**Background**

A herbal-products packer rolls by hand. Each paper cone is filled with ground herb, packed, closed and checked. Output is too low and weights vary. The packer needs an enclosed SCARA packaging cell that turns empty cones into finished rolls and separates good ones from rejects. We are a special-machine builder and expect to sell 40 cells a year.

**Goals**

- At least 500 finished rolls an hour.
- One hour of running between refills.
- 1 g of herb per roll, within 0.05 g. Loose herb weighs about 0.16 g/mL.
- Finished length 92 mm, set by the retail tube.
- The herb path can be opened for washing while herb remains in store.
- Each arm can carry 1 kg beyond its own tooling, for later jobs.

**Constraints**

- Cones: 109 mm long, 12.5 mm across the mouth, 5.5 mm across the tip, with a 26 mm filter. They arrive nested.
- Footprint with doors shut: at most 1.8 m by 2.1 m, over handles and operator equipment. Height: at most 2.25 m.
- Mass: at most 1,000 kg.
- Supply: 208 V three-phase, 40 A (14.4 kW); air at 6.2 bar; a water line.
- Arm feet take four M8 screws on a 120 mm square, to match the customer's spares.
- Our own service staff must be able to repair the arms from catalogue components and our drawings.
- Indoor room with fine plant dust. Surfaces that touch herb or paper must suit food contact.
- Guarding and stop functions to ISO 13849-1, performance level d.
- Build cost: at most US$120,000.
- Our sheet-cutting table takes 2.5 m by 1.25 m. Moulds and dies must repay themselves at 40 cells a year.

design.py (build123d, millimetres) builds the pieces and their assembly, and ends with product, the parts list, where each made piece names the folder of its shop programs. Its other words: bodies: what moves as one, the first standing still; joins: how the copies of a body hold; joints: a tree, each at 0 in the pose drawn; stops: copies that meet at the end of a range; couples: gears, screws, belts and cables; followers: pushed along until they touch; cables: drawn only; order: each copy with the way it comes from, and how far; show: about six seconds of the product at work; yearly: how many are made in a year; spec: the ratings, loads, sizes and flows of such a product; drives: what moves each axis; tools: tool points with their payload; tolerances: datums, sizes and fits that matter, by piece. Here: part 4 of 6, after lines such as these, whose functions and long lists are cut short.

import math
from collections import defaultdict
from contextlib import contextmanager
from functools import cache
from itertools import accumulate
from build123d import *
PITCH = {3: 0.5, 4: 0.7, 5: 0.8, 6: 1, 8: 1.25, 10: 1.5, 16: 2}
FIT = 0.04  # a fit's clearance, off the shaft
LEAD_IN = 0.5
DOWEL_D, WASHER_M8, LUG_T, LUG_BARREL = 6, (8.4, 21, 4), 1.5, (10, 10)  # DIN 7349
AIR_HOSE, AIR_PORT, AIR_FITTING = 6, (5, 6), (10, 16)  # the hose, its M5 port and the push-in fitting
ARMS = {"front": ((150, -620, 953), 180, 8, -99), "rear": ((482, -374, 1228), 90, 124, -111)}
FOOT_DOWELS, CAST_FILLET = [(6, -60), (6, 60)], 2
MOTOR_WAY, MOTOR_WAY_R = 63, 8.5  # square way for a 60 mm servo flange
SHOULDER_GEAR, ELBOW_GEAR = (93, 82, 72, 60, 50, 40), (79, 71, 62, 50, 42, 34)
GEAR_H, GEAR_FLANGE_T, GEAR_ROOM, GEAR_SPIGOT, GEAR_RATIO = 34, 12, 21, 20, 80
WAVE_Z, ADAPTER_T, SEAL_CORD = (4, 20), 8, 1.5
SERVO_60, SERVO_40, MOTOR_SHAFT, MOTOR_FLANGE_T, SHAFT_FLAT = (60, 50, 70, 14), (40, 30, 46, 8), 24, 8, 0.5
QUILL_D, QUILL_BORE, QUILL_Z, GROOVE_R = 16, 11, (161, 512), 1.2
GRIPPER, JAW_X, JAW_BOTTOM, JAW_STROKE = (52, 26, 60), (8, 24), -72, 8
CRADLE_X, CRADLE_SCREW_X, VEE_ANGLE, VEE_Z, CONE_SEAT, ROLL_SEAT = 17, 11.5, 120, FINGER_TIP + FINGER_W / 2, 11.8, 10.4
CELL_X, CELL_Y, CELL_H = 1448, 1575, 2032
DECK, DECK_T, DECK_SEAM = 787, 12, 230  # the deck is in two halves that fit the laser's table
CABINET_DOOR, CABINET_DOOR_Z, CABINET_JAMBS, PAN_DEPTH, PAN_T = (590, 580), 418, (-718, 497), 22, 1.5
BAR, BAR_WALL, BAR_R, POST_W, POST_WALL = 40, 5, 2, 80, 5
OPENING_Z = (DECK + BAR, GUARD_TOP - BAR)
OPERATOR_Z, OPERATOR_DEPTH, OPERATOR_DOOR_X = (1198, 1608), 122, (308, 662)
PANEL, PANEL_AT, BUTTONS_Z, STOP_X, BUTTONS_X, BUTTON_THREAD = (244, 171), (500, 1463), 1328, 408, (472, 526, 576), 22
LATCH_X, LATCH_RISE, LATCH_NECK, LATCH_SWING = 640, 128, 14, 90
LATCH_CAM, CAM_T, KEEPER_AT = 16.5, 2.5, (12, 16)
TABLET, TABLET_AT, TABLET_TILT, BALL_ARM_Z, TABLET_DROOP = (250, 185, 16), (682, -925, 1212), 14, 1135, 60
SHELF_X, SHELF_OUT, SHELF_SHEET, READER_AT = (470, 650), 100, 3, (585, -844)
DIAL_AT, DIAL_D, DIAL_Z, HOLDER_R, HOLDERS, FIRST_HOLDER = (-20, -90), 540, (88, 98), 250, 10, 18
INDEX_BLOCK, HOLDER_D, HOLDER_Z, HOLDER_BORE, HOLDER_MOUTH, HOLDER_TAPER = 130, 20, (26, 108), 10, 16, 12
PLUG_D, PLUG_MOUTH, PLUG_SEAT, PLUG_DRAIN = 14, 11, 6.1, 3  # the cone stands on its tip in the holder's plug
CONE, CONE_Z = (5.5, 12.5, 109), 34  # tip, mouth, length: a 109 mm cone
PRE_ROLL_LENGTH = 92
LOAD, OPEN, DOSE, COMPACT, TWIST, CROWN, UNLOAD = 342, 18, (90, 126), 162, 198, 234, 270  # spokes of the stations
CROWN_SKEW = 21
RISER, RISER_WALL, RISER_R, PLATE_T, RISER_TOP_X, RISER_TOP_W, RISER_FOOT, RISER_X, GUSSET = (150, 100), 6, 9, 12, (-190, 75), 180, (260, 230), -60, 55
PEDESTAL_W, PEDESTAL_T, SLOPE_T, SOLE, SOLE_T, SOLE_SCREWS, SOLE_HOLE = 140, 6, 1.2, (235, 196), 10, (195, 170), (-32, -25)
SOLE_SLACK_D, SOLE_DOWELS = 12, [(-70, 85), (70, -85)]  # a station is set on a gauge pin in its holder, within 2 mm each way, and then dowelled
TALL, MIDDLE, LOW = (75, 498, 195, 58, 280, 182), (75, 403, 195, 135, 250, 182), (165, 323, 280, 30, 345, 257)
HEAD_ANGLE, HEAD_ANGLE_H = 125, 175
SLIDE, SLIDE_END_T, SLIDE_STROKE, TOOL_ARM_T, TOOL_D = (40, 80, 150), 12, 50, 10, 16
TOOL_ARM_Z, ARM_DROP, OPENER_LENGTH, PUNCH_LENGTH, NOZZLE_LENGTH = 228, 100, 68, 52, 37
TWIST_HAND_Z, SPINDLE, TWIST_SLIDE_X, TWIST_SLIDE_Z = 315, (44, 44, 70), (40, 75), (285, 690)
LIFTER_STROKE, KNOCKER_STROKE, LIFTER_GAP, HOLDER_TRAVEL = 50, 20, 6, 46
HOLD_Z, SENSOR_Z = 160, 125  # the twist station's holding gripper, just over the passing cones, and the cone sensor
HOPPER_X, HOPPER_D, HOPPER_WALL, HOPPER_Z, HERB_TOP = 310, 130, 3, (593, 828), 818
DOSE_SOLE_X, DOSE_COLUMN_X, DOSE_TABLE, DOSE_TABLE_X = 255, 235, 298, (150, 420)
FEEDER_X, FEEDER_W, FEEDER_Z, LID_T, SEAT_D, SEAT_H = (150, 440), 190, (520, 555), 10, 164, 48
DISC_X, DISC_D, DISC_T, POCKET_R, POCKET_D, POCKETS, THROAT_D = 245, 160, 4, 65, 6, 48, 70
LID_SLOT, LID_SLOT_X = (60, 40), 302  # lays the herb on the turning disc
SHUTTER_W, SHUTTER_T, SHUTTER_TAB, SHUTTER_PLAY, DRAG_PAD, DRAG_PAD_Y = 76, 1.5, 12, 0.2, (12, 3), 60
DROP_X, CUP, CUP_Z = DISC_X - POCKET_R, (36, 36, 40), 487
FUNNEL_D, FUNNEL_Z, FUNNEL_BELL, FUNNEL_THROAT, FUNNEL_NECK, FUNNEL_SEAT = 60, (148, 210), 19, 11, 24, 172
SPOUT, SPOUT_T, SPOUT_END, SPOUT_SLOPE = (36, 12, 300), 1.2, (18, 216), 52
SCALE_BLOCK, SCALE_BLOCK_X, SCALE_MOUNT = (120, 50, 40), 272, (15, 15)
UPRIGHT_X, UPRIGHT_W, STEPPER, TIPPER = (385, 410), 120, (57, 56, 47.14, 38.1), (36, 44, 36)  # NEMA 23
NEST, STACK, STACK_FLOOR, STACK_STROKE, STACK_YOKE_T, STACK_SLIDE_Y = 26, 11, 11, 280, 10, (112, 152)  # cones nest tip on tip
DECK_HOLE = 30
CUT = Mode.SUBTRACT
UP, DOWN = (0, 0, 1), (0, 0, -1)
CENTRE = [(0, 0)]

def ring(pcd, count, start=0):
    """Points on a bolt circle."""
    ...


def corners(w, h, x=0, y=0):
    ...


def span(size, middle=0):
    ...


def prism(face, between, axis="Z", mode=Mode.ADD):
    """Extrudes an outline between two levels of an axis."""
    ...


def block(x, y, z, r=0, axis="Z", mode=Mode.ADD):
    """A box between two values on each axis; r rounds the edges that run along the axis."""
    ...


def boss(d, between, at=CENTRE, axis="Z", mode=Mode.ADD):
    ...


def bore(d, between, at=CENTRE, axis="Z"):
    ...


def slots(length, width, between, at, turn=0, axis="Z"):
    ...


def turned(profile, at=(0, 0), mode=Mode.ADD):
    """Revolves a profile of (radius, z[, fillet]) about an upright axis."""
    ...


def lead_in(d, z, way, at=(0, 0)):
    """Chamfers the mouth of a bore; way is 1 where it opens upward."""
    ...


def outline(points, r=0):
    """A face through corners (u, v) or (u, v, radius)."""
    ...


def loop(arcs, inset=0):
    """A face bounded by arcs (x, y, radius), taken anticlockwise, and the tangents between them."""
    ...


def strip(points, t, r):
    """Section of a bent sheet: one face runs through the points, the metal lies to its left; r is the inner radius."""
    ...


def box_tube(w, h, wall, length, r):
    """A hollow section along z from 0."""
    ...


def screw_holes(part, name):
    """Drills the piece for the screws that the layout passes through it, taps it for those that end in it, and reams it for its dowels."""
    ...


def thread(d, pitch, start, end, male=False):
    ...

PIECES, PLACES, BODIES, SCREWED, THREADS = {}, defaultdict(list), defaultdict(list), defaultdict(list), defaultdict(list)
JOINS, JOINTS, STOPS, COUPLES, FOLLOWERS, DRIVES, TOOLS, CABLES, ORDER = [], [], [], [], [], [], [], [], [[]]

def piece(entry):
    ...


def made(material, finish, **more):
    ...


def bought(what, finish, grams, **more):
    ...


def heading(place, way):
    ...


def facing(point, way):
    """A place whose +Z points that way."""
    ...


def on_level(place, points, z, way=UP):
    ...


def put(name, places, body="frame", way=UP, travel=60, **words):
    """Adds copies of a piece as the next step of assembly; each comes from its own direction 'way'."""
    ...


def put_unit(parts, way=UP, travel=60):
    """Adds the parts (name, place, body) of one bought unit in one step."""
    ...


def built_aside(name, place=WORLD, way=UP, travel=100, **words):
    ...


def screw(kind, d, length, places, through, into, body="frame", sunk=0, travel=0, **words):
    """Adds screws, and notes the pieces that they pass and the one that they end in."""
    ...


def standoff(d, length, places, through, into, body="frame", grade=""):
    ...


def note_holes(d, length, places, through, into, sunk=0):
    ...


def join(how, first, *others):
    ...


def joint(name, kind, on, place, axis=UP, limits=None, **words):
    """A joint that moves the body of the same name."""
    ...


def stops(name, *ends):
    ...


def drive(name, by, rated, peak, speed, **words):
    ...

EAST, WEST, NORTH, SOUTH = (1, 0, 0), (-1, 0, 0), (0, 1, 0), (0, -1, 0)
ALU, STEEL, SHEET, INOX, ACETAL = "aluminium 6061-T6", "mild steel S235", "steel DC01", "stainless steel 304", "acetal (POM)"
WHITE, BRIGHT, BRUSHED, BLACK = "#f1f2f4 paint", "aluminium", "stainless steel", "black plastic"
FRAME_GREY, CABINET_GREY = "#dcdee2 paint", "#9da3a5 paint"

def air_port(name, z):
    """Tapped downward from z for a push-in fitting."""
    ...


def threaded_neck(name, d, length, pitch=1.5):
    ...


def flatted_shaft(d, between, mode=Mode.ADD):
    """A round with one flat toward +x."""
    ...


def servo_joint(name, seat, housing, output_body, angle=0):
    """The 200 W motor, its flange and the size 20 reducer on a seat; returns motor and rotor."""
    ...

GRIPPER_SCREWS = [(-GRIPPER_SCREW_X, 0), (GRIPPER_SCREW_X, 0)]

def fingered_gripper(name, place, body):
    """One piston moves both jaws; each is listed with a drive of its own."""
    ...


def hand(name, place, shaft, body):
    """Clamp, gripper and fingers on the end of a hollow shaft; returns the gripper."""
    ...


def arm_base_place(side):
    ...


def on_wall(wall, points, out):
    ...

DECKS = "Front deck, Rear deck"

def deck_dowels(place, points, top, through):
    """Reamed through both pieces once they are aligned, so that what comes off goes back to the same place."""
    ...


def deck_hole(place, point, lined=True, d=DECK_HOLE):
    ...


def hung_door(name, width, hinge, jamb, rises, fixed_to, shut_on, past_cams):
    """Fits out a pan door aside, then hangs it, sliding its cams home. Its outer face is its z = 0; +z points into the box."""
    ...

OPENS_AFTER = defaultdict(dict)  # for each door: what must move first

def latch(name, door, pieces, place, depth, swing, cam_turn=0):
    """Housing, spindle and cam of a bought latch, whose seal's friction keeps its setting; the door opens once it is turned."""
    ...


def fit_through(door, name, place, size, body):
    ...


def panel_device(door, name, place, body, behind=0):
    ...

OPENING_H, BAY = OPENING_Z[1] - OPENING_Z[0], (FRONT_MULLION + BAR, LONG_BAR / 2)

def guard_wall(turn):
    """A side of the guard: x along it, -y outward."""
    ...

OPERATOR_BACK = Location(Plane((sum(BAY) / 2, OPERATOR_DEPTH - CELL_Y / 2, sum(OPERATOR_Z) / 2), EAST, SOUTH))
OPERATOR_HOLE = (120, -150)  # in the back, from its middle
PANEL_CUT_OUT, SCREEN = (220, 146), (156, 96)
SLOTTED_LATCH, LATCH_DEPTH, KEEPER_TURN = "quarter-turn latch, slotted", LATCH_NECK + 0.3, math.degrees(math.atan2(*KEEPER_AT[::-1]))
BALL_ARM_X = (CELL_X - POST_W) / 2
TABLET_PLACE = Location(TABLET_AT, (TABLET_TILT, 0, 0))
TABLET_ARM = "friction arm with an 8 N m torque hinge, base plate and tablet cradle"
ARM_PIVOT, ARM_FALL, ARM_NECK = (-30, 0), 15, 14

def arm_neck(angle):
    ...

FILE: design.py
@bought(TABLET_ARM, "#141416 paint", 200, material="aluminium")
def make_tablet_mount():
    """Its base plate lies on y = 0. The arm droops in its slot to let the box's door pass."""
    with BuildPart() as p:
        block(span(56), (-6, 0), span(64), 8, "Y")
        block(span(28), (ARM_PIVOT[0], -5), span(22))
        boss(38, span(28), [ARM_PIVOT], "X")
        boss(12, (-44, 0), [ARM_PIVOT], "X")  # wing knob
        bore(26.1, span(16.1), [ARM_PIVOT], "X")
        for angle in (0, TABLET_DROOP / 2, TABLET_DROOP):
            prism(arm_neck(angle), span(16.1), "X", CUT)
        screw_holes(p, "Tablet mount")
    return p.part


@bought(TABLET_ARM, "#141416 paint", 700, material="aluminium")
def make_tablet_arm():
    cradle = Pos(-BALL_ARM_X, CELL_Y / 2, -BALL_ARM_Z) * TABLET_PLACE
    w, d, t = TABLET
    pivot, fall = Vector(0, *ARM_PIVOT), Vector(0, -1, 0).rotate(Axis.X, ARM_FALL)
    knee, neck = pivot + fall * 78, (cradle * Pos(0, 10, -t - 8)).position
    with BuildPart() as p:
        boss(26, span(16), [ARM_PIVOT], "X")
        prism(arm_neck(0), span(16), "X")
        for start, end, r in ((pivot + fall * 24, knee, 16), (knee, neck, 14)):
            add(Solid.make_cylinder(r, (end - start).length, Plane(start, z_dir=end - start)))
        with Locations(knee):
            Sphere(19, rotation=(0, 35, 20))
        with Locations(cradle):
            with Locations((0, 0, -t - 7)):
                Box(150, 110, 14)
            with Locations((-w / 2 - 3, 0, -t / 2 - 1), (w / 2 + 3, 0, -t / 2 - 1)):
                Box(6, 80, t + 10)
            with Locations((0, 0, -t - 3)):
                Box(w + 6, 60, 6)
            with Locations((-w / 2 - 2.7, 0, 2), (w / 2 + 2.7, 0, 2)):
                Box(6.6, 80, 4)
    return p.part


@bought("rugged cordless tablet, 10 inch", "#141416 plastic", 1100)
def make_tablet():
    w, d, t = TABLET
    with BuildPart() as p:
        block(span(w), span(d), (-t, 0), 14)
        block(span(w - 30), span(d - 30), (-1.5, 0), mode=CUT)
    return p.part


@bought("tablet's protective screen", "#d4d6da plastic", 30)
def make_tablet_screen():
    with BuildPart() as p:
        block(span(TABLET[0] - 31), span(TABLET[1] - 31), (-1.5, -0.5))
    return p.part


@made("aluminium 5052-H32", BRIGHT)
def make_reader_shelf():
    """Hangs on the sill's face, y = 0; its top is z = 0."""
    with BuildPart() as p:
        prism(strip([(0, 2 - BAR), (0, 0), (-SHELF_OUT, 0)], SHELF_SHEET, SHELF_SHEET), SHELF_X, "X")
        screw_holes(p, "Reader shelf")
    return p.part


READER_LEAN = Location((0, 8, 12), (14, 0, 0))


@bought("holder for a handheld code reader", "#1a1c22 plastic", 240)
def make_reader_cradle():
    with BuildPart() as p:
        prism(outline([(-42, 0), (42, 0), (38, 66, 6), (0, 66, 6), (-14, 22, 6), (-42, 16, 4)]), span(72), "X")
        with BuildSketch(Plane(READER_LEAN)):
            RectangleRounded(30.4, 36.4, 10)
        extrude(amount=80, mode=CUT)
        screw_holes(p, "Reader cradle")
    return p.part


@bought("handheld code reader, cordless", "#1a1c22 plastic", 210)
def make_code_reader():
    with BuildPart() as p:
        block(span(30), span(36), (0, 135), 10)
        prism(outline([(-52, 128, 6), (24, 126, 10), (30, 156, 12), (-46, 168, 10)]), span(62), "X")
        block(span(10), (-26, -16), (95, 122), 3)  # trigger
    return p.part


def operator_place():
    wall, body, name = guard_wall(0), "operator door", "Operator door"
    middle = sum(OPERATOR_Z) / 2
    with built_aside("operator box", way=SOUTH, travel=150):
        box = put("Operator box", OPERATOR_BACK)
        join("snap", put("Sheet grommet", OPERATOR_BACK * Pos(*OPERATOR_HOLE, PAN_T), travel=20), box)
    for z, way in ((OPERATOR_Z[0] + PAN_T, UP), (OPERATOR_Z[1] - PAN_T, DOWN)):
        screw("Button", 5, 8, on_level(wall, [(sum(BAY) / 2 + u, BAR / 2) for u in (-90, 90)], z, way), "Operator box", "Crossbar")

    def on_door(x, z):
        return wall * Location(Plane((x, -PAN_DEPTH, z), EAST, SOUTH))

    jamb, latches = wall * Pos(OPERATOR_DOOR_X[0], 0, middle), span(2 * LATCH_RISE, middle)
    keepers = on_wall(wall, [(LATCH_X + KEEPER_AT[0], z + KEEPER_AT[1]) for z in latches], 0)
    note_holes(5, 6, keepers, "", "Operator post")
    put("Latch keeper", keepers, travel=10)
    OPENS_AFTER[body]["tablet"] = TABLET_DROOP
    with hung_door(name, OPERATOR_DOOR_X[1] - OPERATOR_DOOR_X[0], "Box hinge", jamb, (-175, 0, 175), "Front mullion", box, DOWN) as door:
        panel = fit_through(name, "Touch panel", on_door(*PANEL_AT), PANEL_CUT_OUT, body)
        join("snap", panel, door)
        join("glue", put("Panel screen", on_door(*PANEL_AT), body), panel)
        put("Stop disc", on_door(STOP_X, BUTTONS_Z), body)
        panel_device(name, "Stop button", on_door(STOP_X, BUTTONS_Z) * Pos(0, 0, 3), body, 3)
        for button, x in zip(("Reset button", "Start button", "Halt button"), BUTTONS_X):
            panel_device(name, button, on_door(x, BUTTONS_Z), body)
        for which, z in zip(("lower", "upper"), latches):
            latch(f"{which} latch", name, ("Door latch", "Latch spindle", "Latch cam"), on_door(LATCH_X, z) * Rot(0, 0, KEEPER_TURN), LATCH_DEPTH, LATCH_SWING)

    base = wall * Pos(BALL_ARM_X, 0, BALL_ARM_Z)
    mount, arm_copy = put_unit([("Tablet mount", base, "frame"), ("Tablet arm", base, "tablet")], SOUTH)
    screw("Button", 5, 12, on_wall(base, [(-20, 24), (20, -24)], 6), "Tablet mount", "Operator post")
    tablet = put("Tablet", TABLET_PLACE, "tablet", travel=15)
    join("snap", tablet, arm_copy)
    join("glue", put("Tablet screen", TABLET_PLACE, "tablet", travel=15), tablet)
    joint("tablet", "hinge", "frame", base * Pos(0, *ARM_PIVOT), EAST, [0, TABLET_DROOP], holds_by=[mount, arm_copy])
    stops("tablet", (0, arm_copy, mount), (TABLET_DROOP, arm_copy, mount))
    shelf, cradle = wall * Pos(0, 0, OPENING_Z[0]), Pos(*READER_AT, OPENING_Z[0]) * Rot(0, 0, 35)
    put("Reader shelf", shelf, way=SOUTH)
    screw("Button", 5, 10, on_wall(shelf, [(SHELF_X[0] + 20, -BAR / 2 - 3), (SHELF_X[0] + 110, -BAR / 2 - 3)], SHELF_SHEET), "Reader shelf", "Front sill")
    cradle_copy = put("Reader cradle", cradle)
    screw("Button", 4, 10, on_level(cradle, [(-26, 0), (26, 0)], -SHELF_SHEET, DOWN), "Reader shelf", "Reader cradle")
    join("rests", put("Code reader", cradle * READER_LEAN, travel=70), cradle_copy)


# ---------------------------------------------------------------- risers and pedestals
def plate(name, x, y, t, r=6, holes=()):
    """A flat plate on z = 0; holes: (diameter, places)."""
    with BuildPart() as p:
        block(x, y, (0, t), r)
        for d, places in holes:
            bore(d, (0, t), places)
        screw_holes(p, name)
    return p.part


def column(height):
    with BuildPart() as p:
        box_tube(*RISER, RISER_WALL, height, RISER_R)
    return p.part


def riser_height(side):
    return ARMS[side][0][2] - DECK - 2 * PLATE_T


@made(STEEL, WHITE)
def make_low_column():
    return column(riser_height("front"))


@made(STEEL, "#cdd8e2 paint")
def make_high_column():
    return column(riser_height("rear"))


@made(STEEL, WHITE)
def make_riser_foot():
    return plate("Riser foot", span(RISER_FOOT[0]), span(RISER_FOOT[1]), PLATE_T)


@made(STEEL, WHITE)
def make_riser_top():
    return plate("Riser top", RISER_TOP_X, span(RISER_TOP_W), PLATE_T, 3, [(DOWEL_D, FOOT_DOWELS)])


@made(STEEL, WHITE)
def make_gusset():
    with BuildPart() as p:
        prism(outline([(0, 0), (0, -GUSSET), (8, -GUSSET), (GUSSET, -8), (GUSSET, 0)]), span(PEDESTAL_T), "Y")
    return p.part


def riser(side):
    top = arm_base_place(side)
    foot = top * Pos(RISER_X, 0, DECK - ARMS[side][0][2])
    with built_aside(f"{side} riser"):
        sole = put("Riser foot", foot)
        tube = put("Low column" if side == "front" else "High column", foot * Pos(0, 0, PLATE_T))
        head = put("Riser top", top * Pos(0, 0, -PLATE_T))
        join("weld", tube, sole, head)
        join("weld", put("Gusset", top * Pos(RISER_X + RISER[0] / 2, 0, -PLATE_T), way=(1, 0, -1)), tube, head)
    screw("Cap", 8, 22, on_level(foot, corners(RISER_FOOT[0] - 40, RISER_FOOT[1] - 26), PLATE_T), "Riser foot", DECKS)
    join("press", head, *put("Dowel", on_level(top, FOOT_DOWELS, -10), travel=20))


SOLE_HOLE_D, LID_HOLE, TABLE_HOLE, DOSE_HOLE = DECK_HOLE + 10, (60, 30), (225, -10), (DOSE_COLUMN_X + 32, -22)  # ways for cables and hoses


@made(STEEL, FRAME_GREY)
def make_sole():
    return plate("Sole", span(SOLE[0]), span(SOLE[1]), SOLE_T, holes=[(SOLE_HOLE_D, [SOLE_HOLE]), (SOLE_SLACK_D, corners(*SOLE_SCREWS))])


def slope_line(size):
    """The back of a pedestal, from its top down."""
    _, top, back, knee, heel, _ = size
    return [(back, top), (heel, knee), (heel, SOLE_T)]


def slope_screws(size):
    a, b, _ = (Vector(x, 0, z) for x, z in slope_line(size))
    down = (b - a).normalized()
    out = Vector(-down.Z, 0, down.X)
    return [facing(point + out * SLOPE_T + Vector(0, y, 0), out) for point in (a + down * 18, (a + b) / 2, b - down * 18) for y in span(PEDESTAL_W - PEDESTAL_T)]


def cheek(name, size):
    """A pedestal's side, cut to the slope."""
    face, top, *_ = size
    crest, knee, heel = slope_line(size)
    with BuildPart() as p:
        prism(outline([(face, SOLE_T), (face, top), (*crest, 3), (*knee, 3), heel]), span(PEDESTAL_T), "Y")
        screw_holes(p, name)
    return p.part


def web(name, size, window=None):
    """A pedestal's face, between its cheeks; window: width, height and level of an opening."""
    face, top, *_ = size
    with BuildPart() as p:
        block((face, face + PEDESTAL_T), span(PEDESTAL_W - 2 * PEDESTAL_T), (SOLE_T, top))
        if window:
            block((face, face + PEDESTAL_T), span(window[0]), span(*window[1:]), 3, "X", CUT)
        screw_holes(p, name)
    return p.part


def pedestal(name, cheeks, place, sole):
    """Welds a web and two cheeks to a sole; returns the three."""
    plates = [put(f"{name} web", place), *put(cheeks, [place * Pos(0, y, 0) for y in span(PEDESTAL_W - PEDESTAL_T)])]
    join("weld", *plates)
    join("weld", sole, *plates)
    return plates


def sloped_cover(name, size, lid=True):
    face, top, *_ = size
    crest, knee, heel = slope_line(size)
    line = [(face, top), crest, knee, (heel[0], SOLE_T + 2)] if lid else [tuple(Vector(*crest) + (Vector(*knee) - Vector(*crest)).normalized() * 2)[:2], knee]
    with BuildPart() as p:
        prism(strip(line, SLOPE_T, 2), span(PEDESTAL_W + 4), "Y")
        if lid:
            bore(DECK_HOLE, (top, top + SLOPE_T), [(face + LID_HOLE[0], LID_HOLE[1])])
        screw_holes(p, name)
    return p.part


@made(STEEL, FRAME_GREY)
def make_tall_cheek():
    return cheek("Tall cheek", TALL)


@made(STEEL, FRAME_GREY)
def make_twist_web():
    return web("Twist web", TALL, (GRIPPER[0] + 3, GRIPPER[1] + 3, HOLD_Z))


HOLD_X = -VEE_Z


@made(STEEL, FRAME_GREY)
def make_gripper_bridge():
    """Spans the twist pedestal's cheeks and carries the gripper that holds the cone against the twist."""
    x = HOLD_X, HOLD_X + PEDESTAL_T
    with BuildPart() as p:
        block(x, span(PEDESTAL_W - 2 * PEDESTAL_T), span(40, HOLD_Z))
        bore(12, x, [(0, HOLD_Z)], "X")
        screw_holes(p, "Gripper bridge")
    return p.part


@made(STEEL, FRAME_GREY)
def make_opener_web():
    return web("Opener web", TALL, (10, 10, SENSOR_Z))


@made(STEEL, FRAME_GREY)
def make_crown_cheek():
    return cheek("Crown cheek", MIDDLE)


@made(STEEL, FRAME_GREY)
def make_crown_web():
    return web("Crown web", MIDDLE)


@made(STEEL, "#c5ced6 paint")
def make_compactor_cheek():
    return cheek("Compactor cheek", LOW)


@made(STEEL, "#c5ced6 paint")
def make_compactor_web():
    return web("Compactor web", LOW)


SATIN = "#dcdce2 stainless steel"


@made(INOX, SATIN)
def make_twist_cover():
    return sloped_cover("Twist cover", TALL)


@made(INOX, SATIN)
def make_opener_cover():
    return sloped_cover("Opener cover", TALL)


@made(INOX, SATIN)
def make_crown_cover():
    return sloped_cover("Crown cover", MIDDLE)


@made(INOX, BRUSHED)
def make_compactor_cover():
    return sloped_cover("Compactor cover", LOW, False)


def station_place(spoke, skew=0):
    return Pos(*DIAL_AT, DECK) * Rot(0, 0, spoke) * Pos(HOLDER_R, 0, 0) * Rot(0, 0, skew)


@contextmanager
def station(name, place, sole_x):
    """Builds a station aside on its sole, then bolts and dowels it to the deck."""
    sole = place * Pos(sole_x, 0, 0)
    STATION_HOLES[name] = deck_hole(sole, SOLE_HOLE)
    with built_aside(name, travel=250):
        yield put("Sole", sole)
    for at in on_level(sole, corners(*SOLE_SCREWS), SOLE_T):
        put("Washer", at, travel=150)
        screw("Cap", 8, 25, [at * Pos(0, 0, WASHER_M8[2])], "", DECKS, travel=150)
    deck_dowels(sole, SOLE_DOWELS, SOLE_T, "Sole")


STATION_HOLES, CYLINDER_TOPS = {}, {}


def cover_up(name, cheeks, place, size, way=(1, 0, 1)):
    put(f"{name} cover", place, way=way)
    screw("Button", 3, 8, [place * at for at in slope_screws(size)], f"{name} cover", cheeks)


# ---------------------------------------------------------------- dial
@made(ALU, BRIGHT)
def make_index_block():
    """Seats the dial's drive, which is the arms' shoulder drive."""
    with BuildPart() as p:
        block(span(INDEX_BLOCK), span(INDEX_BLOCK), (0, INDEX_SEAT + 14), 10)
        bore(SHOULDER_GEAR[0], (INDEX_SEAT, INDEX_SEAT + 14))
        lead_in(SHOULDER_GEAR[0], INDEX_SEAT + 14, 1)
        block(span(MOTOR_WAY), span(MOTOR_WAY), (0, INDEX_SEAT), MOTOR_WAY_R, mode=CUT)
        screw_holes(p, "Index block")
    return p.part


INDEX_SEAT = DIAL_Z[0] - GEAR_H - ADAPTER_T
HOLDER_RING = ring(2 * HOLDER_R, HOLDERS, FIRST_HOLDER)


@made(ALU, BRIGHT)
def make_dial():
    t = DIAL_Z[1] - DIAL_Z[0]
    with BuildPart() as p:
        boss(DIAL_D, (0, t))
        bore(HOLDER_D, (0, t), HOLDER_RING + CENTRE)
        bore(110, (0, t), ring(290, HOLDERS // 2))
        screw_holes(p, "Dial")
    return p.part


HOLDER_SEAL, HOLDER_SEAL_Z, PLUG_Z = 17, DIAL_Z[0] - HOLDER_TRAVEL - 0.56, (HOLDER_Z[0], CONE_Z + HOLDER_TAPER)


@made(ACETAL, "white plastic")
def make_cone_holder():
    """A change part that slides in the dial, so that a lifted cone keeps its guide; an O-ring keeps it in."""
    low, high = HOLDER_Z
    r, groove, plug, inside = (HOLDER_D - FIT) / 2, HOLDER_SEAL / 2 + 0.25, PLUG_D / 2, HOLDER_BORE / 2
    with BuildPart() as p:
        turned([(plug + LEAD_IN, low), (r - 1, low), (r, low + 1), (r, HOLDER_SEAL_Z - 1), (groove, HOLDER_SEAL_Z - 1), (groove, HOLDER_SEAL_Z + 1), (r, HOLDER_SEAL_Z + 1), (r, DIAL_Z[1]),
                (14, DIAL_Z[1]), (14, high - 1), (13, high), (HOLDER_MOUTH / 2, high), (inside, high - HOLDER_TAPER), (inside, PLUG_Z[1]), (plug, PLUG_Z[1]), (plug, low + LEAD_IN)])
    return p.part


@made(INOX, BRUSHED)
def make_holder_plug():
    """Its 11.5 degree taper leads the cone's tip to a floor, which sets the height of the mouth; the lifters push on its underside."""
    (low, high), r = PLUG_Z, PLUG_D / 2 + 0.04
    with BuildPart() as p:
        turned([(PLUG_DRAIN / 2, low), (r, low), (r, high - LEAD_IN), (r - LEAD_IN, high), (PLUG_MOUTH / 2, high), (PLUG_SEAT / 2, CONE_Z), (PLUG_DRAIN / 2, CONE_Z)])
    return p.part


@piece({"bought": f"ORING {HOLDER_SEAL}x{SEAL_CORD}"})
def make_holder_ring():
    with BuildPart() as p:
        Torus((HOLDER_SEAL + 0.5 + SEAL_CORD) / 2, SEAL_CORD / 2)
    return p.part


@bought("paper cone 109 mm with a 26 mm tip", "#d9c49a paint", 0.3, material="card", prop=True)
def make_paper_cone():
    tip, mouth, length = CONE
    with BuildPart() as p:
        turned([(0, 0), (tip / 2, 0), (mouth / 2, length), (mouth / 2 - 0.4, length), (tip / 2 + 0.4, NEST), (0, NEST)])
    return p.part


@bought("filled cone with its paper twisted shut", "#d9c49a paint", 1.3, material="card", prop=True)
def make_twisted_cone():
    tip, mouth, length = CONE
    fill, tail = PRE_ROLL_LENGTH - 4, 0.5
    with BuildPart() as p:
        turned([(0, 0), (tip / 2, 0), ((tip + (mouth - tip) * fill / length) / 2, fill), (tail, fill + 2), (tail, length), (0, length)])
    return p.part


@bought("finished pre-roll, 92 mm", "#d9c49a paint", 1.3, material="card", prop=True)
def make_pre_roll():
    tip, mouth, length = CONE
    with BuildPart() as p:
        turned([(0, 0), (tip / 2, 0), ((tip + (mouth - tip) * PRE_ROLL_LENGTH / length) / 2, PRE_ROLL_LENGTH, 1), (0, PRE_ROLL_LENGTH)])
    return p.part


@bought("stack of eleven nested paper cones", "#d9c49a paint", 3.3, material="card", prop=True)
def make_cone_stack():
    """Its top cone stands clear of the tower; the next one's rim lies under the stripper's lips."""
    tip, mouth, length = CONE
    rim, neck = length + (STACK - 2) * NEST, (mouth - (mouth - tip) * NEST / length) / 2
    with BuildPart() as p:
        turned([(0, 0), (tip / 2, 0), (mouth / 2, length), (mouth / 2, rim), (neck, rim), (mouth / 2, rim + NEST), (mouth / 2 - 0.4, rim + NEST), (neck - 0.4, rim), (0, rim)])
    return p.part


LIFTER, KNOCKER = (f"air cylinder, bore 12, stroke {stroke}, front flange, with a reed switch" for stroke in (LIFTER_STROKE, KNOCKER_STROKE))


def lifter_cylinder(name, stroke):
    """Its flange lies under z = 0."""
    bottom = -stroke - 26
    with BuildPart() as p:
        block(span(60), span(28), (-6, 0), 4)
        block(span(28), span(28), (bottom - 6, 0), 3)
        bore(12.1, (bottom, bottom + 6 + stroke))
        bore(5.05, (bottom, 0))
        screw_holes(p, name)
    return p.part


def lifter_rod(stroke):
    bottom = -stroke - 26
    with BuildPart() as p:
        boss(12, (bottom, bottom + 6))
        boss(5, (bottom, DECK_T + HOLDER_Z[0] - LIFTER_GAP))
    return p.part


@bought(LIFTER, BRIGHT, 130)
def make_lifter_cylinder():
    """Raises a holder by 44, to the twist's and the front arm's fingers."""
    return lifter_cylinder("Lifter cylinder", LIFTER_STROKE)


@bought(LIFTER, "steel", 25)
def make_lifter_rod():
    return lifter_rod(LIFTER_STROKE)


@bought(KNOCKER, BRIGHT, 95)
def make_knocker_cylinder():
    """Raises a holder by 14, until the cone's mouth is inside the funnel, and taps each dose down."""
    return lifter_cylinder("Knocker cylinder", KNOCKER_STROKE)


@bought(KNOCKER, "steel", 20)
def make_knocker_rod():
    return lifter_rod(KNOCKER_STROKE)


LIFTERS = {TWIST: ("twist lifter", "Lifter", LIFTER_STROKE), UNLOAD: ("unload lifter", "Lifter", LIFTER_STROKE),
           **{spoke: (f"knocker {number}", "Knocker", KNOCKER_STROKE) for number, spoke in zip((2, 1), DOSE)}}

def dial():
    centre, rods = Pos(*DIAL_AT, DECK), {}
    deck_hole(centre, (0, 0), False, 90)
    for spoke, (name, kind, stroke) in LIFTERS.items():
        at = Pos(*deck_hole(station_place(spoke), (0, 0), False, 12), DECK - DECK_T)
        _, rods[spoke] = halves = put_unit([(f"{kind} cylinder", at, "frame"), (f"{kind} rod", at, name)], DOWN)
        screw("Cap", 5, 16, on_level(at, [(-22, 0), (22, 0)], -6, DOWN), f"{kind} cylinder", DECKS)
        joint(name, "slide", "frame", at, UP, [0, stroke])
        drive(name, halves, 50, 65, 200)
    put("Index block", centre)
    screw("Cap", 8, 35, on_level(centre, corners(INDEX_BLOCK - 26, INDEX_BLOCK - 26), 24), "Index block", DECKS, sunk=INDEX_SEAT - 10)
    deck_dowels(centre, [(x, 0) for x in span(INDEX_BLOCK - 18)], 8, "Index block")
    motor = servo_joint("dial", centre * Pos(0, 0, INDEX_SEAT), "Index block", "dial")
    table = put("Dial", centre * Pos(0, 0, DIAL_Z[0]), "dial")
    screw("Cap", 6, 20, on_level(centre, ring(SHOULDER_GEAR[5], 6), DIAL_Z[1]), "Dial", "Shoulder flexspline", "dial")
    joint("dial", "hinge", "frame", centre * Pos(0, 0, DIAL_Z[0]))
    drive("dial", motor, 34, 74, 180)
    # All ten holders slide; those that stand over a lifter are listed with a joint, the others as part of the dial
    for k, at in enumerate(on_level(centre, HOLDER_RING, 0)):
        spoke, name = FIRST_HOLDER + 360 * k // HOLDERS, f"holder {k + 1}"
        body = name if spoke in LIFTERS else "dial"
        with built_aside(name, travel=80):
            holder, plug = put("Cone holder", at, body), put("Holder plug", at, body, DOWN, 30)
            join("press", plug, holder)
        keeper = put("Holder ring", at * Pos(0, 0, HOLDER_SEAL_Z), body, in_place="opened")
        join("rests", put({TWIST: "Twisted cone", UNLOAD: "Pre roll"}.get(spoke, "Paper cone"), at * Pos(0, 0, CONE_Z), body, travel=90), plug)
        if spoke in LIFTERS:
            joint(name, "slide", "dial", at * Pos(0, 0, DIAL_Z[0]), UP, [0, HOLDER_TRAVEL])
            stops(name, (0, holder, table), (HOLDER_TRAVEL, keeper, table))
            FOLLOWERS.append({"joint": name, "between": [plug, rods[spoke]], "toward": -1})
        else:
            join("rests", holder, table)


# ---------------------------------------------------------------- opener, compactor, crown and twist
GUIDED = "guided air cylinder, bore 20, stroke 50, with two reed switches"
GUIDE_RODS = [(0, -26), (0, 26)]


@bought(GUIDED, "#8d959c anodised aluminium", 900)
def make_guided_cylinder():
    """Stands on z = 0; its back is toward +x."""
    d, w, h = SLIDE
    with BuildPart() as p:
        block(span(d), span(w), (0, h), 3)
        bore(12.05, (0, h), GUIDE_RODS)
        bore(10.05, (0, 10))
        bore(20.1, (10, 20 + SLIDE_STROKE))
        for y in (-w / 2, w / 2):
            block(span(8), span(8, y), (0, h), mode=CUT)  # switch grooves
        screw_holes(p, "Guided cylinder")
    return p.part


@bought(GUIDED, "steel", 480)
def make_cylinder_yoke():
    d, w, h = SLIDE
    with BuildPart() as p:
        block(span(d - 6), span(w - 4), (-SLIDE_END_T - 2, -2), 3)
        boss(12, (-2, h - 10), GUIDE_RODS)
        boss(10, (-2, 10 + SLIDE_STROKE))
        boss(20, (10 + SLIDE_STROKE, 20 + SLIDE_STROKE))
        screw_holes(p, "Cylinder yoke")
    return p.part


def tool_arm(name, face):
    """From the cylinder's yoke to the holder's axis."""
    with BuildPart() as p:
        prism(loop([(0, 0, 14), (face - 9, -14, 6), (face - 9, 14, 6)]), (0, TOOL_ARM_T))
        bore(TOOL_THREAD, (0, TOOL_ARM_T))
        screw_holes(p, name)
    THREADS[name].append(thread(TOOL_THREAD, PITCH[TOOL_THREAD], (0, 0, 0), (0, 0, TOOL_ARM_T)))
    return p.part


@made(ALU, BRIGHT)
def make_short_tool_arm():
    return tool_arm("Short tool arm", TALL[0])


@made(ALU, BRIGHT)
def make_long_tool_arm():
    return tool_arm("Long tool arm", LOW[0])


TOOL_THREAD, TOOL_STUD, TOOL_RELIEF, AIR_JET = 10, 14, 2.5, 4.2


def station_tool(name, end, air):
    """Screws into a tool arm by its stud; end: its working profile, from the shoulder down. A nozzle's stud is tapped for a fitting."""
    r, tip = TOOL_THREAD / 2, end[-1][1]
    with BuildPart() as p:
        turned([(0, TOOL_STUD), (r - 1, TOOL_STUD), (r, TOOL_STUD - 1), (r, TOOL_RELIEF), (r - 1, TOOL_RELIEF), (r - 1, 0), (TOOL_D / 2, 0), *end, (0, tip)])
        if air:
            bore(AIR_JET, (tip, TOOL_STUD))
            air_port(name, TOOL_STUD)
    THREADS[name].append(thread(TOOL_THREAD, PITCH[TOOL_THREAD], (0, 0, TOOL_RELIEF), (0, 0, TOOL_STUD), True))
    return p.part


@made(INOX, BRUSHED)
def make_opener_nozzle():
    """Enters the cone and rounds it with humid air."""
    return station_tool("Opener nozzle", [(TOOL_D / 2, -26), (6, -30), (4.7, 8 - OPENER_LENGTH), (3, -OPENER_LENGTH)], True)


@made("stainless steel 420", BRUSHED)
def make_crown_punch():
    """Presses the twisted tail flat."""
    return station_tool("Crown punch", [(TOOL_D / 2, -16), (5, -20), (5, 1 - PUNCH_LENGTH), (4, -PUNCH_LENGTH)], False)


@made(INOX, BRUSHED)
def make_compactor_nozzle():
    """Shuts the cone's mouth with its taper and blows the fill down."""
    return station_tool("Compactor nozzle", [(TOOL_D / 2, 9 - NOZZLE_LENGTH), (5.2, -NOZZLE_LENGTH)], True)


def air_head(name, place, face, carrier, arm_name, tool, drop=0):
    """A guided cylinder with its tool; drop: the length of the posts under its yoke."""
    arm_z, bolts = TOOL_ARM_Z, corners(20, 22, face - SLIDE[0] / 2)
    cylinder = place * Pos(face - SLIDE[0] / 2, 0, arm_z + drop + TOOL_ARM_T + SLIDE_END_T + 2)
    CYLINDER_TOPS[name] = cylinder * Pos(0, 0, SLIDE[2])
    halves = put_unit([("Guided cylinder", cylinder, "frame"), ("Cylinder yoke", cylinder, name)], WEST)
    screw("Cap", 5, 40, [cylinder * facing((6 - SLIDE[0] / 2, y, z), WEST) for y, z in corners(24, 44, 0, 104)], "Guided cylinder", carrier, sunk=6)
    if drop:
        standoff(5, drop, on_level(place, bolts, arm_z + TOOL_ARM_T + drop, DOWN), "", "Cylinder yoke", name)
    put(arm_name, place * Pos(0, 0, arm_z), name, DOWN, 20)
    screw("Cap", 5, 20, on_level(place, bolts, arm_z, DOWN), arm_name, "" if drop else "Cylinder yoke", name)
    put(tool, place * Pos(0, 0, arm_z), name, DOWN, 20)
    if tool.endswith("nozzle"):
        put("Air fitting", place * Pos(0, 0, arm_z + TOOL_STUD), name, travel=20)
    joint(name, "slide", "frame", cylinder, DOWN, [0, SLIDE_STROKE])
    drive(name, halves, 150, 190, 300)


@made(STEEL, "#c5ced6 paint")
def make_compactor_table():
    return plate("Compactor table", (LOW[0], LOW[2] + 8), span(PEDESTAL_W + 12), PLATE_T, 3, [(DECK_HOLE, [TABLE_HOLE])])


HEAD_ANGLE_T, HEAD_ANGLE_Y = 12, 58
HEAD_ANGLE_SECTION = [(0, 0), (0, -HEAD_ANGLE), (HEAD_ANGLE_T, -HEAD_ANGLE), (HEAD_ANGLE_T, -HEAD_ANGLE_T), (HEAD_ANGLE, -HEAD_ANGLE_T), (HEAD_ANGLE, 0)]


@made(ALU, "#e6edf3 anodised aluminium")
def make_head_angle():
    """A length of angle on end: one leg carries the cylinder, the other its valves."""
    with BuildPart() as p:
        prism(outline(HEAD_ANGLE_SECTION), (0, HEAD_ANGLE_H))
        bore(5, (-HEAD_ANGLE_T, 0), [(x, z) for x in (56, 78) for z in (35, 55, 72)] + [(108, 145), (108, 162), (24, 162)], "Y")
        screw_holes(p, "Head angle")
    return p.part


@bought("solenoid valve 5/2, 24 V 1 W, with plug and push-in ports", "#17191d plastic", 70)
def make_solenoid_valve():
    with BuildPart() as p:
        block(span(36), span(30), (0, 16), 2)
        boss(14, (16, 30), [(-8, 0)])
        for ends in ((-18, -14), (14, 18)):
            bore(AIR_HOSE, ends, [(0, 8)], "X")  # ports
        screw_holes(p, "Solenoid valve")
    return p.part


@bought("in-line humidifier for compressed air to 2 bar, 24 V 25 W, 0.3 L/h, with float valve and mist trap", "#7d8a96 paint", 700)
def make_humidifier():
    with BuildPart() as p:
        turned([(0, 0), (20, 0), (20, 14), (34, 14), (34, 88), (35, 88), (35, 96, 3), (0, 96)])
        screw_holes(p, "Humidifier")
    return p.part


@bought("ioniser bar 24 V 3 W, 260 mm, with its foot", "#4a4e55 plastic", 350)
def make_ioniser():
    with BuildPart() as p:
        block(span(30), span(60), (0, 5), 3)
        block(span(30), span(20), (5, 260), 3)
        screw_holes(p, "Ioniser")
    return p.part


@bought("photoelectric sensor 24 V 1 W, 20 to 100 mm, with rear lead", "#2f6fd0 plastic", 25)
def make_cone_sensor():
    """No cone, no dose."""
    with BuildPart() as p:
        block(span(36), span(20), (0, 14), 2)
        bore(8, (13, 14))
        screw_holes(p, "Cone sensor")
    return p.part


SCREW_SLIDE = "ball screw slide with servo motor 100 W, 48 V, brake, multi-turn absolute encoder, stroke 50"
CARRIAGE_Z = span(60, TWIST_HAND_Z + 28 + SPINDLE[2] / 2)


@bought(SCREW_SLIDE, "#565d66 anodised aluminium", 2600)
def make_twist_slide():
    x, z = TWIST_SLIDE_X, TWIST_SLIDE_Z
    with BuildPart() as p:
        block(x, span(60), z, 3)
        way = CARRIAGE_Z[0] - SLIDE_STROKE, CARRIAGE_Z[1]
        block((x[0], x[0] + 5), span(16.1), way, mode=CUT)
        block((x[0] + 4.95, x[0] + 13.05), span(30.1), way, mode=CUT)
        block((x[0] - 8, x[1] + 25), span(68), (z[1] - 130, z[1] - 100), 4)  # thrust bearing
        block((x[0] - 8, x[1] + 25), span(68), (z[1], z[1] + 18), 4)
        block((x[0] - 4, x[1] + 17), span(56), (z[1] + 18, z[1] + 80), 9)  # motor
        screw_holes(p, "Twist slide")
    return p.part


@bought(SCREW_SLIDE, BRIGHT, 260)
def make_twist_carriage():
    x = TWIST_SLIDE_X[0]
    with BuildPart() as p:
        block((SPINDLE[0] / 2, x - 0.5), span(56), CARRIAGE_Z, 2)
        block((x - 0.5, x + 5), span(16), CARRIAGE_Z)
        block((x + 5, x + 13), span(30), CARRIAGE_Z)
        screw_holes(p, "Twist carriage")
    return p.part


AIR_SPINDLE = "geared air motor 0.4 N m with a hollow 16 mm shaft and rotary union"


@bought(AIR_SPINDLE, "#2a2d33 anodised aluminium", 380)
def make_twist_motor():
    w, d, h = SPINDLE
    with BuildPart() as p:
        block(span(w), span(d), (28, 28 + h), 3)
        bore(QUILL_D + FIT, (28, 40))
        bore(22.2, (39.9, 80.1))
        screw_holes(p, "Twist motor")
    return p.part


@bought(AIR_SPINDLE, "steel", 170)
def make_twist_shaft():
    r, inside = QUILL_D / 2, QUILL_BORE / 2
    with BuildPart() as p:
        turned([(inside, 0), (r - LEAD_IN, 0), (r, LEAD_IN), (r, 40), (11, 40), (11, 80), (inside, 80)])
    return p.part


def stations():
    place = station_place(OPEN)
    with station("opener station", place, TALL[5]) as sole:
        pedestal("Opener", "Tall cheek", place, sole)
        air_head("opener", place, TALL[0], "Opener web", "Short tool arm", "Opener nozzle")
        sensor = place * Location(Plane((TALL[0], 0, SENSOR_Z), NORTH, WEST))
        put("Cone sensor", sensor)
        screw("Cap", 3, 20, on_level(sensor, [(-13, 0), (13, 0)], 14), "Cone sensor", "Opener web")
        bar_foot = place * Location(Plane((TALL[0] + 35, PEDESTAL_W / 2, TALL[1] - 36), UP, NORTH))
        put("Ioniser", bar_foot)
        screw("Button", 4, 10, on_level(bar_foot, [(0, -20), (0, 20)], 5), "Ioniser", "Tall cheek")
        lid = place * Pos(TALL[0] + 30, -22, TALL[1] + SLOPE_T)
        with built_aside("opener lid", place, (1, 0, 1)):
            put("Opener cover", place)
            put("Humidifier", lid)
            screw("Button", 4, 8, on_level(lid, [(0, -12), (0, 12)], -SLOPE_T, DOWN), "Opener cover", "Humidifier")
        screw("Button", 3, 8, [place * at for at in slope_screws(TALL)], "Opener cover", "Tall cheek")

    place = station_place(COMPACT)
    with station("compactor station", place, LOW[5]) as sole:
        plates = pedestal("Compactor", "Compactor cheek", place, sole)
        join("weld", put("Compactor table", place * Pos(0, 0, LOW[1])), *plates)
        angle = place * Pos(LOW[0], HEAD_ANGLE_Y, LOW[1] + PLATE_T)
        put("Head angle", angle)
        screw("Cap", 6, 25, on_level(angle, [(36, -HEAD_ANGLE_T / 2), (96, -HEAD_ANGLE_T / 2)], -PLATE_T, DOWN), "Compactor table", "Head angle", path=[[0, 0, -30], [260 * v for v in heading(place, EAST)]])
        air_head("compactor", place, LOW[0], "Head angle", "Long tool arm", "Compactor nozzle", ARM_DROP)
        for z in (62, 112):
            valve = angle * Location(Plane((32, 0, z), EAST, NORTH))
            put("Solenoid valve", valve)
            screw("Cap", 3, 25, on_level(valve, [(10, -8), (10, 8)], 16), "Solenoid valve", "Head angle")
        cover_up("Compactor", "Compactor cheek", place, LOW, EAST)

    place = station_place(TWIST)
    with station("twist station", place, TALL[5]) as sole:
        _, *cheeks = pedestal("Twist", "Tall cheek", place, sole)
        join("weld", put("Gripper bridge", place, way=EAST, travel=220), *cheeks)
        slide = put_unit([("Twist slide", place, "frame"), ("Twist carriage", place, "twist lift")], WEST)
        screw("Cap", 5, 16, [place * facing((TALL[0] + PEDESTAL_T, y, z), EAST) for y, z in corners(44, 150, 0, 395)], "Twist web", "Twist slide")
        end = place * Pos(0, 0, TWIST_HAND_Z)
        spindle = put_unit([("Twist motor", end, "twist lift"), ("Twist shaft", end, "twist")], WEST)
        screw("Cap", 4, 50, [end * facing((4 - SPINDLE[0] / 2, y, z), WEST) for y, z in corners(33, 44, 0, 28 + SPINDLE[2] / 2)[::3]], "Twist motor", "Twist carriage", "twist lift", 4)
        joint("twist lift", "slide", "frame", place * Pos(TWIST_SLIDE_X[0], 0, CARRIAGE_Z[0]), DOWN, [0, SLIDE_STROKE])
        joint("twist", "hinge", "twist lift", end)
        hand("twist", end * Rot(0, 0, 90), spindle[1], "twist")
        hold = place * Location(Plane((HOLD_X, 0, HOLD_Z), NORTH, EAST))
        with built_aside("holding gripper", hold, DOWN):
            fingered_gripper("hold", hold, "frame")
        screw("Cap", 4, 12, on_level(hold, GRIPPER_SCREWS, PEDESTAL_T), "Gripper bridge", "Gripper")
        drive("twist lift", slide, 200, 500, 300, brake=True)
        drive("twist", spindle, 0.4, 0.6, 1500)
        cover_up("Twist", "Tall cheek", place, TALL)

    place = station_place(CROWN, CROWN_SKEW)
    with station("crown station", place, MIDDLE[5]) as sole:
        pedestal("Crown", "Crown cheek", place, sole)
        air_head("crown", place, MIDDLE[0], "Crown web", "Short tool arm", "Crown punch")
        cover_up("Crown", "Crown cheek", place, MIDDLE)


# ---------------------------------------------------------------- dosing
DARK = "#3a3f48 anodised aluminium"


@made(STEEL, "#c5ced6 paint")
def make_dosing_column():
    return column(DOSE_TABLE - PLATE_T - SOLE_T)


@made(STEEL, "#c5ced6 paint")
def make_dosing_table():
    return plate("Dosing table", DOSE_TABLE_X, span(PEDESTAL_W), PLATE_T, 3, [(DECK_HOLE, [DOSE_HOLE])])


@made(ALU, "#565d66 anodised aluminium")
def make_dosing_upright():
    with BuildPart() as p:
        block(UPRIGHT_X, span(UPRIGHT_W), (DOSE_TABLE, FEEDER_Z[0]))
        screw_holes(p, "Dosing upright")
    return p.part


def feeder_plan():
    r = FEEDER_W / 2
    return loop([(FEEDER_X[0] + r, 0, r), (FEEDER_X[1] - 10, -65, 10), (FEEDER_X[1] - 10, 65, 10)])


@made(ALU, DARK)
def make_feeder_body():
    """The disc turns in its recess; the herb drops through the hole over the cup."""
    low, high = FEEDER_Z
    with BuildPart() as p:
        prism(feeder_plan(), FEEDER_Z)
        bore(DISC_D + 1, (high - DISC_T - 0.3, high), [(DISC_X, 0)])
        bore(STEPPER[3], (low, high), [(DISC_X, 0)])
        bore(14, (low, high), [(DROP_X, 0)])
        screw_holes(p, "Feeder body")
    return p.part


DISC_HUB, DISC_Z, HUB_SEAL_H = (30, 22), FEEDER_Z[1] - DISC_T - 0.3, 4


@made(ACETAL, "white plastic")
def make_feed_disc():
    """Each pocket carries 0.11 mL, about 0.02 g, from the throat to the drop, so that a dose ends within 0.01 g.
    The disc lies on its recess's floor and is loose on the shaft's flat: a hook in a pocket lifts it out for washing."""
    with BuildPart() as p:
        boss(DISC_D, (0, DISC_T))
        boss(DISC_HUB[0], (-DISC_HUB[1], 0))
        bore(POCKET_D, (0, DISC_T), ring(2 * POCKET_R, POCKETS))
        flatted_shaft(8 + FIT, (-DISC_HUB[1], DISC_T), CUT)
    return p.part


@bought("shaft seal 30 x 38 x 4, food grade", "#5a3a2a rubber", 3, material="rubber FKM")
def make_hub_seal():
    """Keeps the fines out of the motor."""
    outer, lip = STEPPER[3] / 2 + 0.05, DISC_HUB[0] / 2 - 0.1
    with BuildPart() as p:
        turned([(outer - 1.5, -HUB_SEAL_H), (outer, -HUB_SEAL_H), (outer, 0), (lip, 0), (lip, -1), (outer - 1.5, -1)])
    return p.part


@made(ALU, DARK)
def make_feeder_lid():
    with BuildPart() as p:
        prism(feeder_plan(), (0, LID_T))
        slots(*LID_SLOT, (0, LID_T), [(LID_SLOT_X, 0)], 90)
        block(span(SHUTTER_W + 2 * SHUTTER_PLAY, HOPPER_X), span(2 * FEEDER_W), (LID_T - SHUTTER_T - SHUTTER_PLAY, LID_T), mode=CUT)
        bore(DRAG_PAD[0] + 0.5, (DRAG_PAD_Z, LID_T), [(HOPPER_X, DRAG_PAD_Y)])
        screw_holes(p, "Feeder lid")
    return p.part


DRAG_PAD_Z = LID_T - SHUTTER_T - DRAG_PAD[1] + 0.4


@made(INOX, BRUSHED)
def make_hopper_shutter():
    """Pushed through by its own width, it shuts the throat, so that the lid comes off with a full hopper; its tabs stop on the seat."""
    back, front = -SEAT_D / 2 - SHUTTER_T, SEAT_D / 2 + SHUTTER_W + SHUTTER_T
    with BuildPart() as p:
        prism(strip([(back, SHUTTER_TAB), (back, -SHUTTER_T), (front, -SHUTTER_T), (front, SHUTTER_TAB)], SHUTTER_T, SHUTTER_T), span(SHUTTER_W), "X")
        bore(LID_SLOT[0] + 4, (-SHUTTER_T, 0))
    return p.part


@bought("self-adhesive friction pad 12 x 3, food grade", "#2f6fd0 rubber", 0.4, material="silicone")
def make_drag_pad():
    with BuildPart() as p:
        boss(DRAG_PAD[0], (0, DRAG_PAD[1]))
    return p.part


SEAT_DEPTH = SEAT_H - (HOPPER_Z[0] - FEEDER_Z[1] - LID_T)


@made(ACETAL, "#3a3f48 plastic")
def make_hopper_seat():
    r, tube, floor = SEAT_D / 2, HOPPER_D / 2 + 0.3, SEAT_H - SEAT_DEPTH
    with BuildPart() as p:
        turned([(THROAT_D / 2, 0), (r - 1, 0), (r, 1), (r, SEAT_H - 2), (r - 2, SEAT_H), (tube, SEAT_H), (tube, floor), (HOPPER_D / 2 - HOPPER_WALL, floor), (THROAT_D / 2, 3)])
        screw_holes(p, "Hopper seat")
    return p.part


@made("acrylic", "clear")
def make_hopper_tube():
    with BuildPart() as p:
        boss(HOPPER_D, (0, HOPPER_Z[1] - HOPPER_Z[0]))
        bore(HOPPER_D - 2 * HOPPER_WALL, (0, HOPPER_Z[1] - HOPPER_Z[0]))
        screw_holes(p, "Hopper tube")
    return p.part


@bought("ground herb, 2.8 L", "#8a8a6a paint", 450, material="herb", prop=True)
def make_herb():
    r, floor, top = HOPPER_D / 2 - HOPPER_WALL - 0.8, SEAT_H - SEAT_DEPTH, HERB_TOP - FEEDER_Z[1] - LID_T
    with BuildPart() as p:
        turned([(0, 3), (THROAT_D / 2, 3), (r + 0.8, floor), (r, floor + 0.2), (r, top - 6), (r / 2, top), (0, top)])
    return p.part


@bought("bridge handle 90 mm, with two inserts", "#2c3138 plastic", 45)
def make_feeder_handle():
    with BuildPart() as p:
        prism(outline([(-56, 0), (-36, 0), (-28, 36, 6), (28, 36, 6), (36, 0), (56, 0), (42, 50, 10), (-42, 50, 10)]), span(20), "X")
        screw_holes(p, "Feeder handle")
    return p.part


STEPPER_UNIT = "closed-loop stepper motor NEMA 23, 48 V 3 A, 1.2 N m, encoder 30000 counts"


@bought(STEPPER_UNIT, "#26282b paint", 560)
def make_feed_motor():
    side, length, _, pilot = STEPPER
    with BuildPart() as p:
        block(span(side), span(side), (-5, 0), 5)
        with BuildSketch(Plane.XY.offset(-5)):
            Rectangle(side, side)
            with GridLocations(side, side, 2, 2):
                Circle(13, mode=CUT)
        extrude(amount=5 - length)
        boss(pilot - 2 * FIT, (0, 1.6))
        bore(8 + FIT, (-12, 1.6))
        bore(30.4, (-45.2, -11.8))
        screw_holes(p, "Feed motor")
    return p.part


@bought(STEPPER_UNIT, "steel", 190)
def make_feed_rotor():
    with BuildPart() as p:
        boss(30, (-45, -12))
        boss(8 - FIT / 2, (-12, 3))
        flatted_shaft(8 - FIT / 2, (3, 30))
    return p.part


VANE_UNIT = "rotary air actuator, vane, 0.3 N m, with throttles and cushioned end stops set from 0 to 180 degrees"
TIPPER_UNIT = "miniature servo actuator 24 V 5 W, 0.3 N m, absolute encoder, with a flat flex lead"


def actuator_case(name):
    """Its shaft leaves its front, y = 0, toward -y."""
    w, d, h = TIPPER
    with BuildPart() as p:
        block(span(w), (0, d), span(h), 3, "Y")
        bore(8 + FIT, (0, 8), axis="Y")
        bore(16.2, (7.9, 34.1), axis="Y")
        screw_holes(p, name)
    return p.part


def actuator_shaft(rotor):
    with BuildPart() as p:
        boss(16, rotor, axis="Y")
        boss(8 - FIT / 2, (-16, rotor[0]), axis="Y")
        block(span(8), (-16, -1), (4 - SHAFT_FLAT, 5), mode=CUT)
    return p.part


@bought(VANE_UNIT, BRIGHT, 120)
def make_rotary_actuator():
    return actuator_case("Rotary actuator")


@bought(VANE_UNIT, "steel", 45)
def make_actuator_shaft():
    return actuator_shaft((8, 34))


@bought(TIPPER_UNIT, BLACK, 60)
def make_tipping_servo():
    """Electric, so that no hose bridges the load cell."""
    return actuator_case("Tipping servo")


@bought(TIPPER_UNIT, "steel", 20)
def make_servo_shaft():
    return actuator_shaft((8, 14))


CUP_Y, CUP_BOSS = 36, 16


@made(ALU, "black anodised")
def make_weigh_cup():
    """Its pivot is the y axis."""
    w, d, h = CUP
    with BuildPart() as p:
        block(span(w), (-d / 2, d / 2 + CUP_BOSS), span(h), 6)
        bore(w - 6, (3 - h / 2, h / 2))
        bore(8, (d / 2 + 1, d / 2 + CUP_BOSS), axis="Y")
        screw_holes(p, "Weigh cup")
    return p.part


CELL_BEAM, CELL_BEAM_Y = (130, 24, 22), CUP_Y + TIPPER[1] / 2


@bought("single-point load cell 300 g, 2 mV/V, resolves 0.005 g, with an overload stop", BRIGHT, 140)
def make_load_cell():
    """Its free end is at x = 0."""
    length, w, h = CELL_BEAM
    with BuildPart() as p:
        block((-18, length - 18), span(w), (-h, 0))
        block((20, length - 18), span(w), (-1, 0), mode=CUT)
        block((-18, length - 52), span(w), (-h, 1 - h), mode=CUT)
        bore(15, span(w), [(34, -h / 2), (60, -h / 2)], "Y")
        block((34, 60), span(w), span(5, -h / 2), mode=CUT)
        screw_holes(p, "Load cell")
    return p.part


CELL_POST, CELL_POST_TOP = (30, 20), CUP_Z - TIPPER[2] / 2 - CELL_BEAM[2]
SCALE_BLOCK_Z = (DOSE_TABLE + SCALE_MOUNT[1], DOSE_TABLE + SCALE_MOUNT[1] + SCALE_BLOCK[2])


@made(STEEL, "zinc steel")
def make_scale_block():
    """2.4 kg on four rubber mounts swing at some 40 Hz, far under the vibrators, which also pause for the last reading."""
    with BuildPart() as p:
        block(span(SCALE_BLOCK[0]), span(SCALE_BLOCK[1]), SCALE_BLOCK_Z)
        screw_holes(p, "Scale block")
    return p.part


@bought("anti-vibration mount 15 x 15, 40 Shore A, M4 stud and M4 tapped end", "black rubber", 7, material="steel and NR")
def make_scale_mount():
    d, h = SCALE_MOUNT
    with BuildPart() as p:
        boss(d, (0, h))
        threaded_neck("Scale mount", 4, 10, PITCH[4])
        bore(4, (h - 6, h))
    THREADS["Scale mount"].append(thread(4, PITCH[4], (0, 0, h), (0, 0, h - 6)))
    return p.part


@made(ALU, "black anodised")
def make_cell_post():
    with BuildPart() as p:
        block(span(CELL_POST[0]), span(CELL_POST[1]), (SCALE_BLOCK_Z[1], CELL_POST_TOP))
        screw_holes(p, "Cell post")
    return p.part


@made(INOX, "polished stainless steel")
def make_funnel():
    """Straight over the cone. Its bell centres the raised mouth, and takes it in round the throat."""
    low, high = FUNNEL_Z
    r, neck, throat, mouth = FUNNEL_D / 2, FUNNEL_NECK / 2 - 0.05, FUNNEL_THROAT / 2, CONE[1] / 2 + 0.15
    rim = CONE_Z + CONE[2] + KNOCKER_STROKE - LIFTER_GAP
    with BuildPart() as p:
        turned([(FUNNEL_BELL / 2, low), (neck, low), (neck, FUNNEL_SEAT), (neck + 3, FUNNEL_SEAT), (r, high - 4), (r, high), (r - 2, high), (r - 2, high - 3),
                (throat, FUNNEL_SEAT - 6), (throat, rim + 1), (mouth, rim + 1), (mouth, rim - 1)])
    return p.part


SPOUT_PLACE = Location(Plane((SPOUT_END[0], 0, SPOUT_END[1]), NORTH, Vector(EAST).rotate(Axis.Y, -SPOUT_SLOPE)))


@made(INOX, "polished stainless steel")
def make_spout():
    """An open channel from the cup to the funnel, steeper than herb lies, which a brush reaches all along."""
    w, h, length = SPOUT
    with BuildPart() as p:
        prism(strip([(-w / 2, h), (-w / 2, 0), (w / 2, 0), (w / 2, h)], SPOUT_T, 3), (0, length))
    return p.part


BRACKET_SHEET, BRACKET_W, BRACKET_X, BRACKET_SCREWS_Y, VIBRATOR_H, VIBRATOR_Z = 4, 64, (-22, 140, 206), (-24, 24), 16, 225
BRACKET_LEG = BRACKET_X[1] - BRACKET_SHEET


@made(INOX, BRUSHED)
def make_funnel_bracket():
    """Springy enough for the vibrator to shake funnel and spout."""
    (tip, leg, heel), under = BRACKET_X, FUNNEL_SEAT - BRACKET_SHEET
    with BuildPart() as p:
        prism(strip([(tip, under), (leg, under), (leg, DOSE_TABLE), (heel, DOSE_TABLE)], BRACKET_SHEET, BRACKET_SHEET), span(BRACKET_W), "Y")
        bore(FUNNEL_NECK + 0.2, (under, FUNNEL_SEAT))
        screw_holes(p, "Funnel bracket")
    return p.part


@made(INOX, BRUSHED)
def make_spout_stay():
    def under_spout(x):
        return x, SPOUT_END[1] + (x - SPOUT_END[0]) * math.tan(math.radians(SPOUT_SLOPE))

    foot = DOSE_TABLE - 36
    with BuildPart() as p:
        prism(outline([(BRACKET_LEG, foot), under_spout(BRACKET_LEG), under_spout(BRACKET_LEG - 50), (BRACKET_LEG - 8, foot)]), span(BRACKET_SHEET), "Y")
    return p.part


@bought("ball vibrator, air, 40 N", "#26282b paint", 90)
def make_vibrator():
    with BuildPart() as p:
        block(span(36), span(30), (0, VIBRATOR_H), 8)
        screw_holes(p, "Vibrator")
    return p.part


def vibrator(place, length, carrier):
    put("Vibrator", place)
    screw("Cap", 4, length, on_level(place, [(0, -9), (0, 9)], VIBRATOR_H), "Vibrator", carrier)
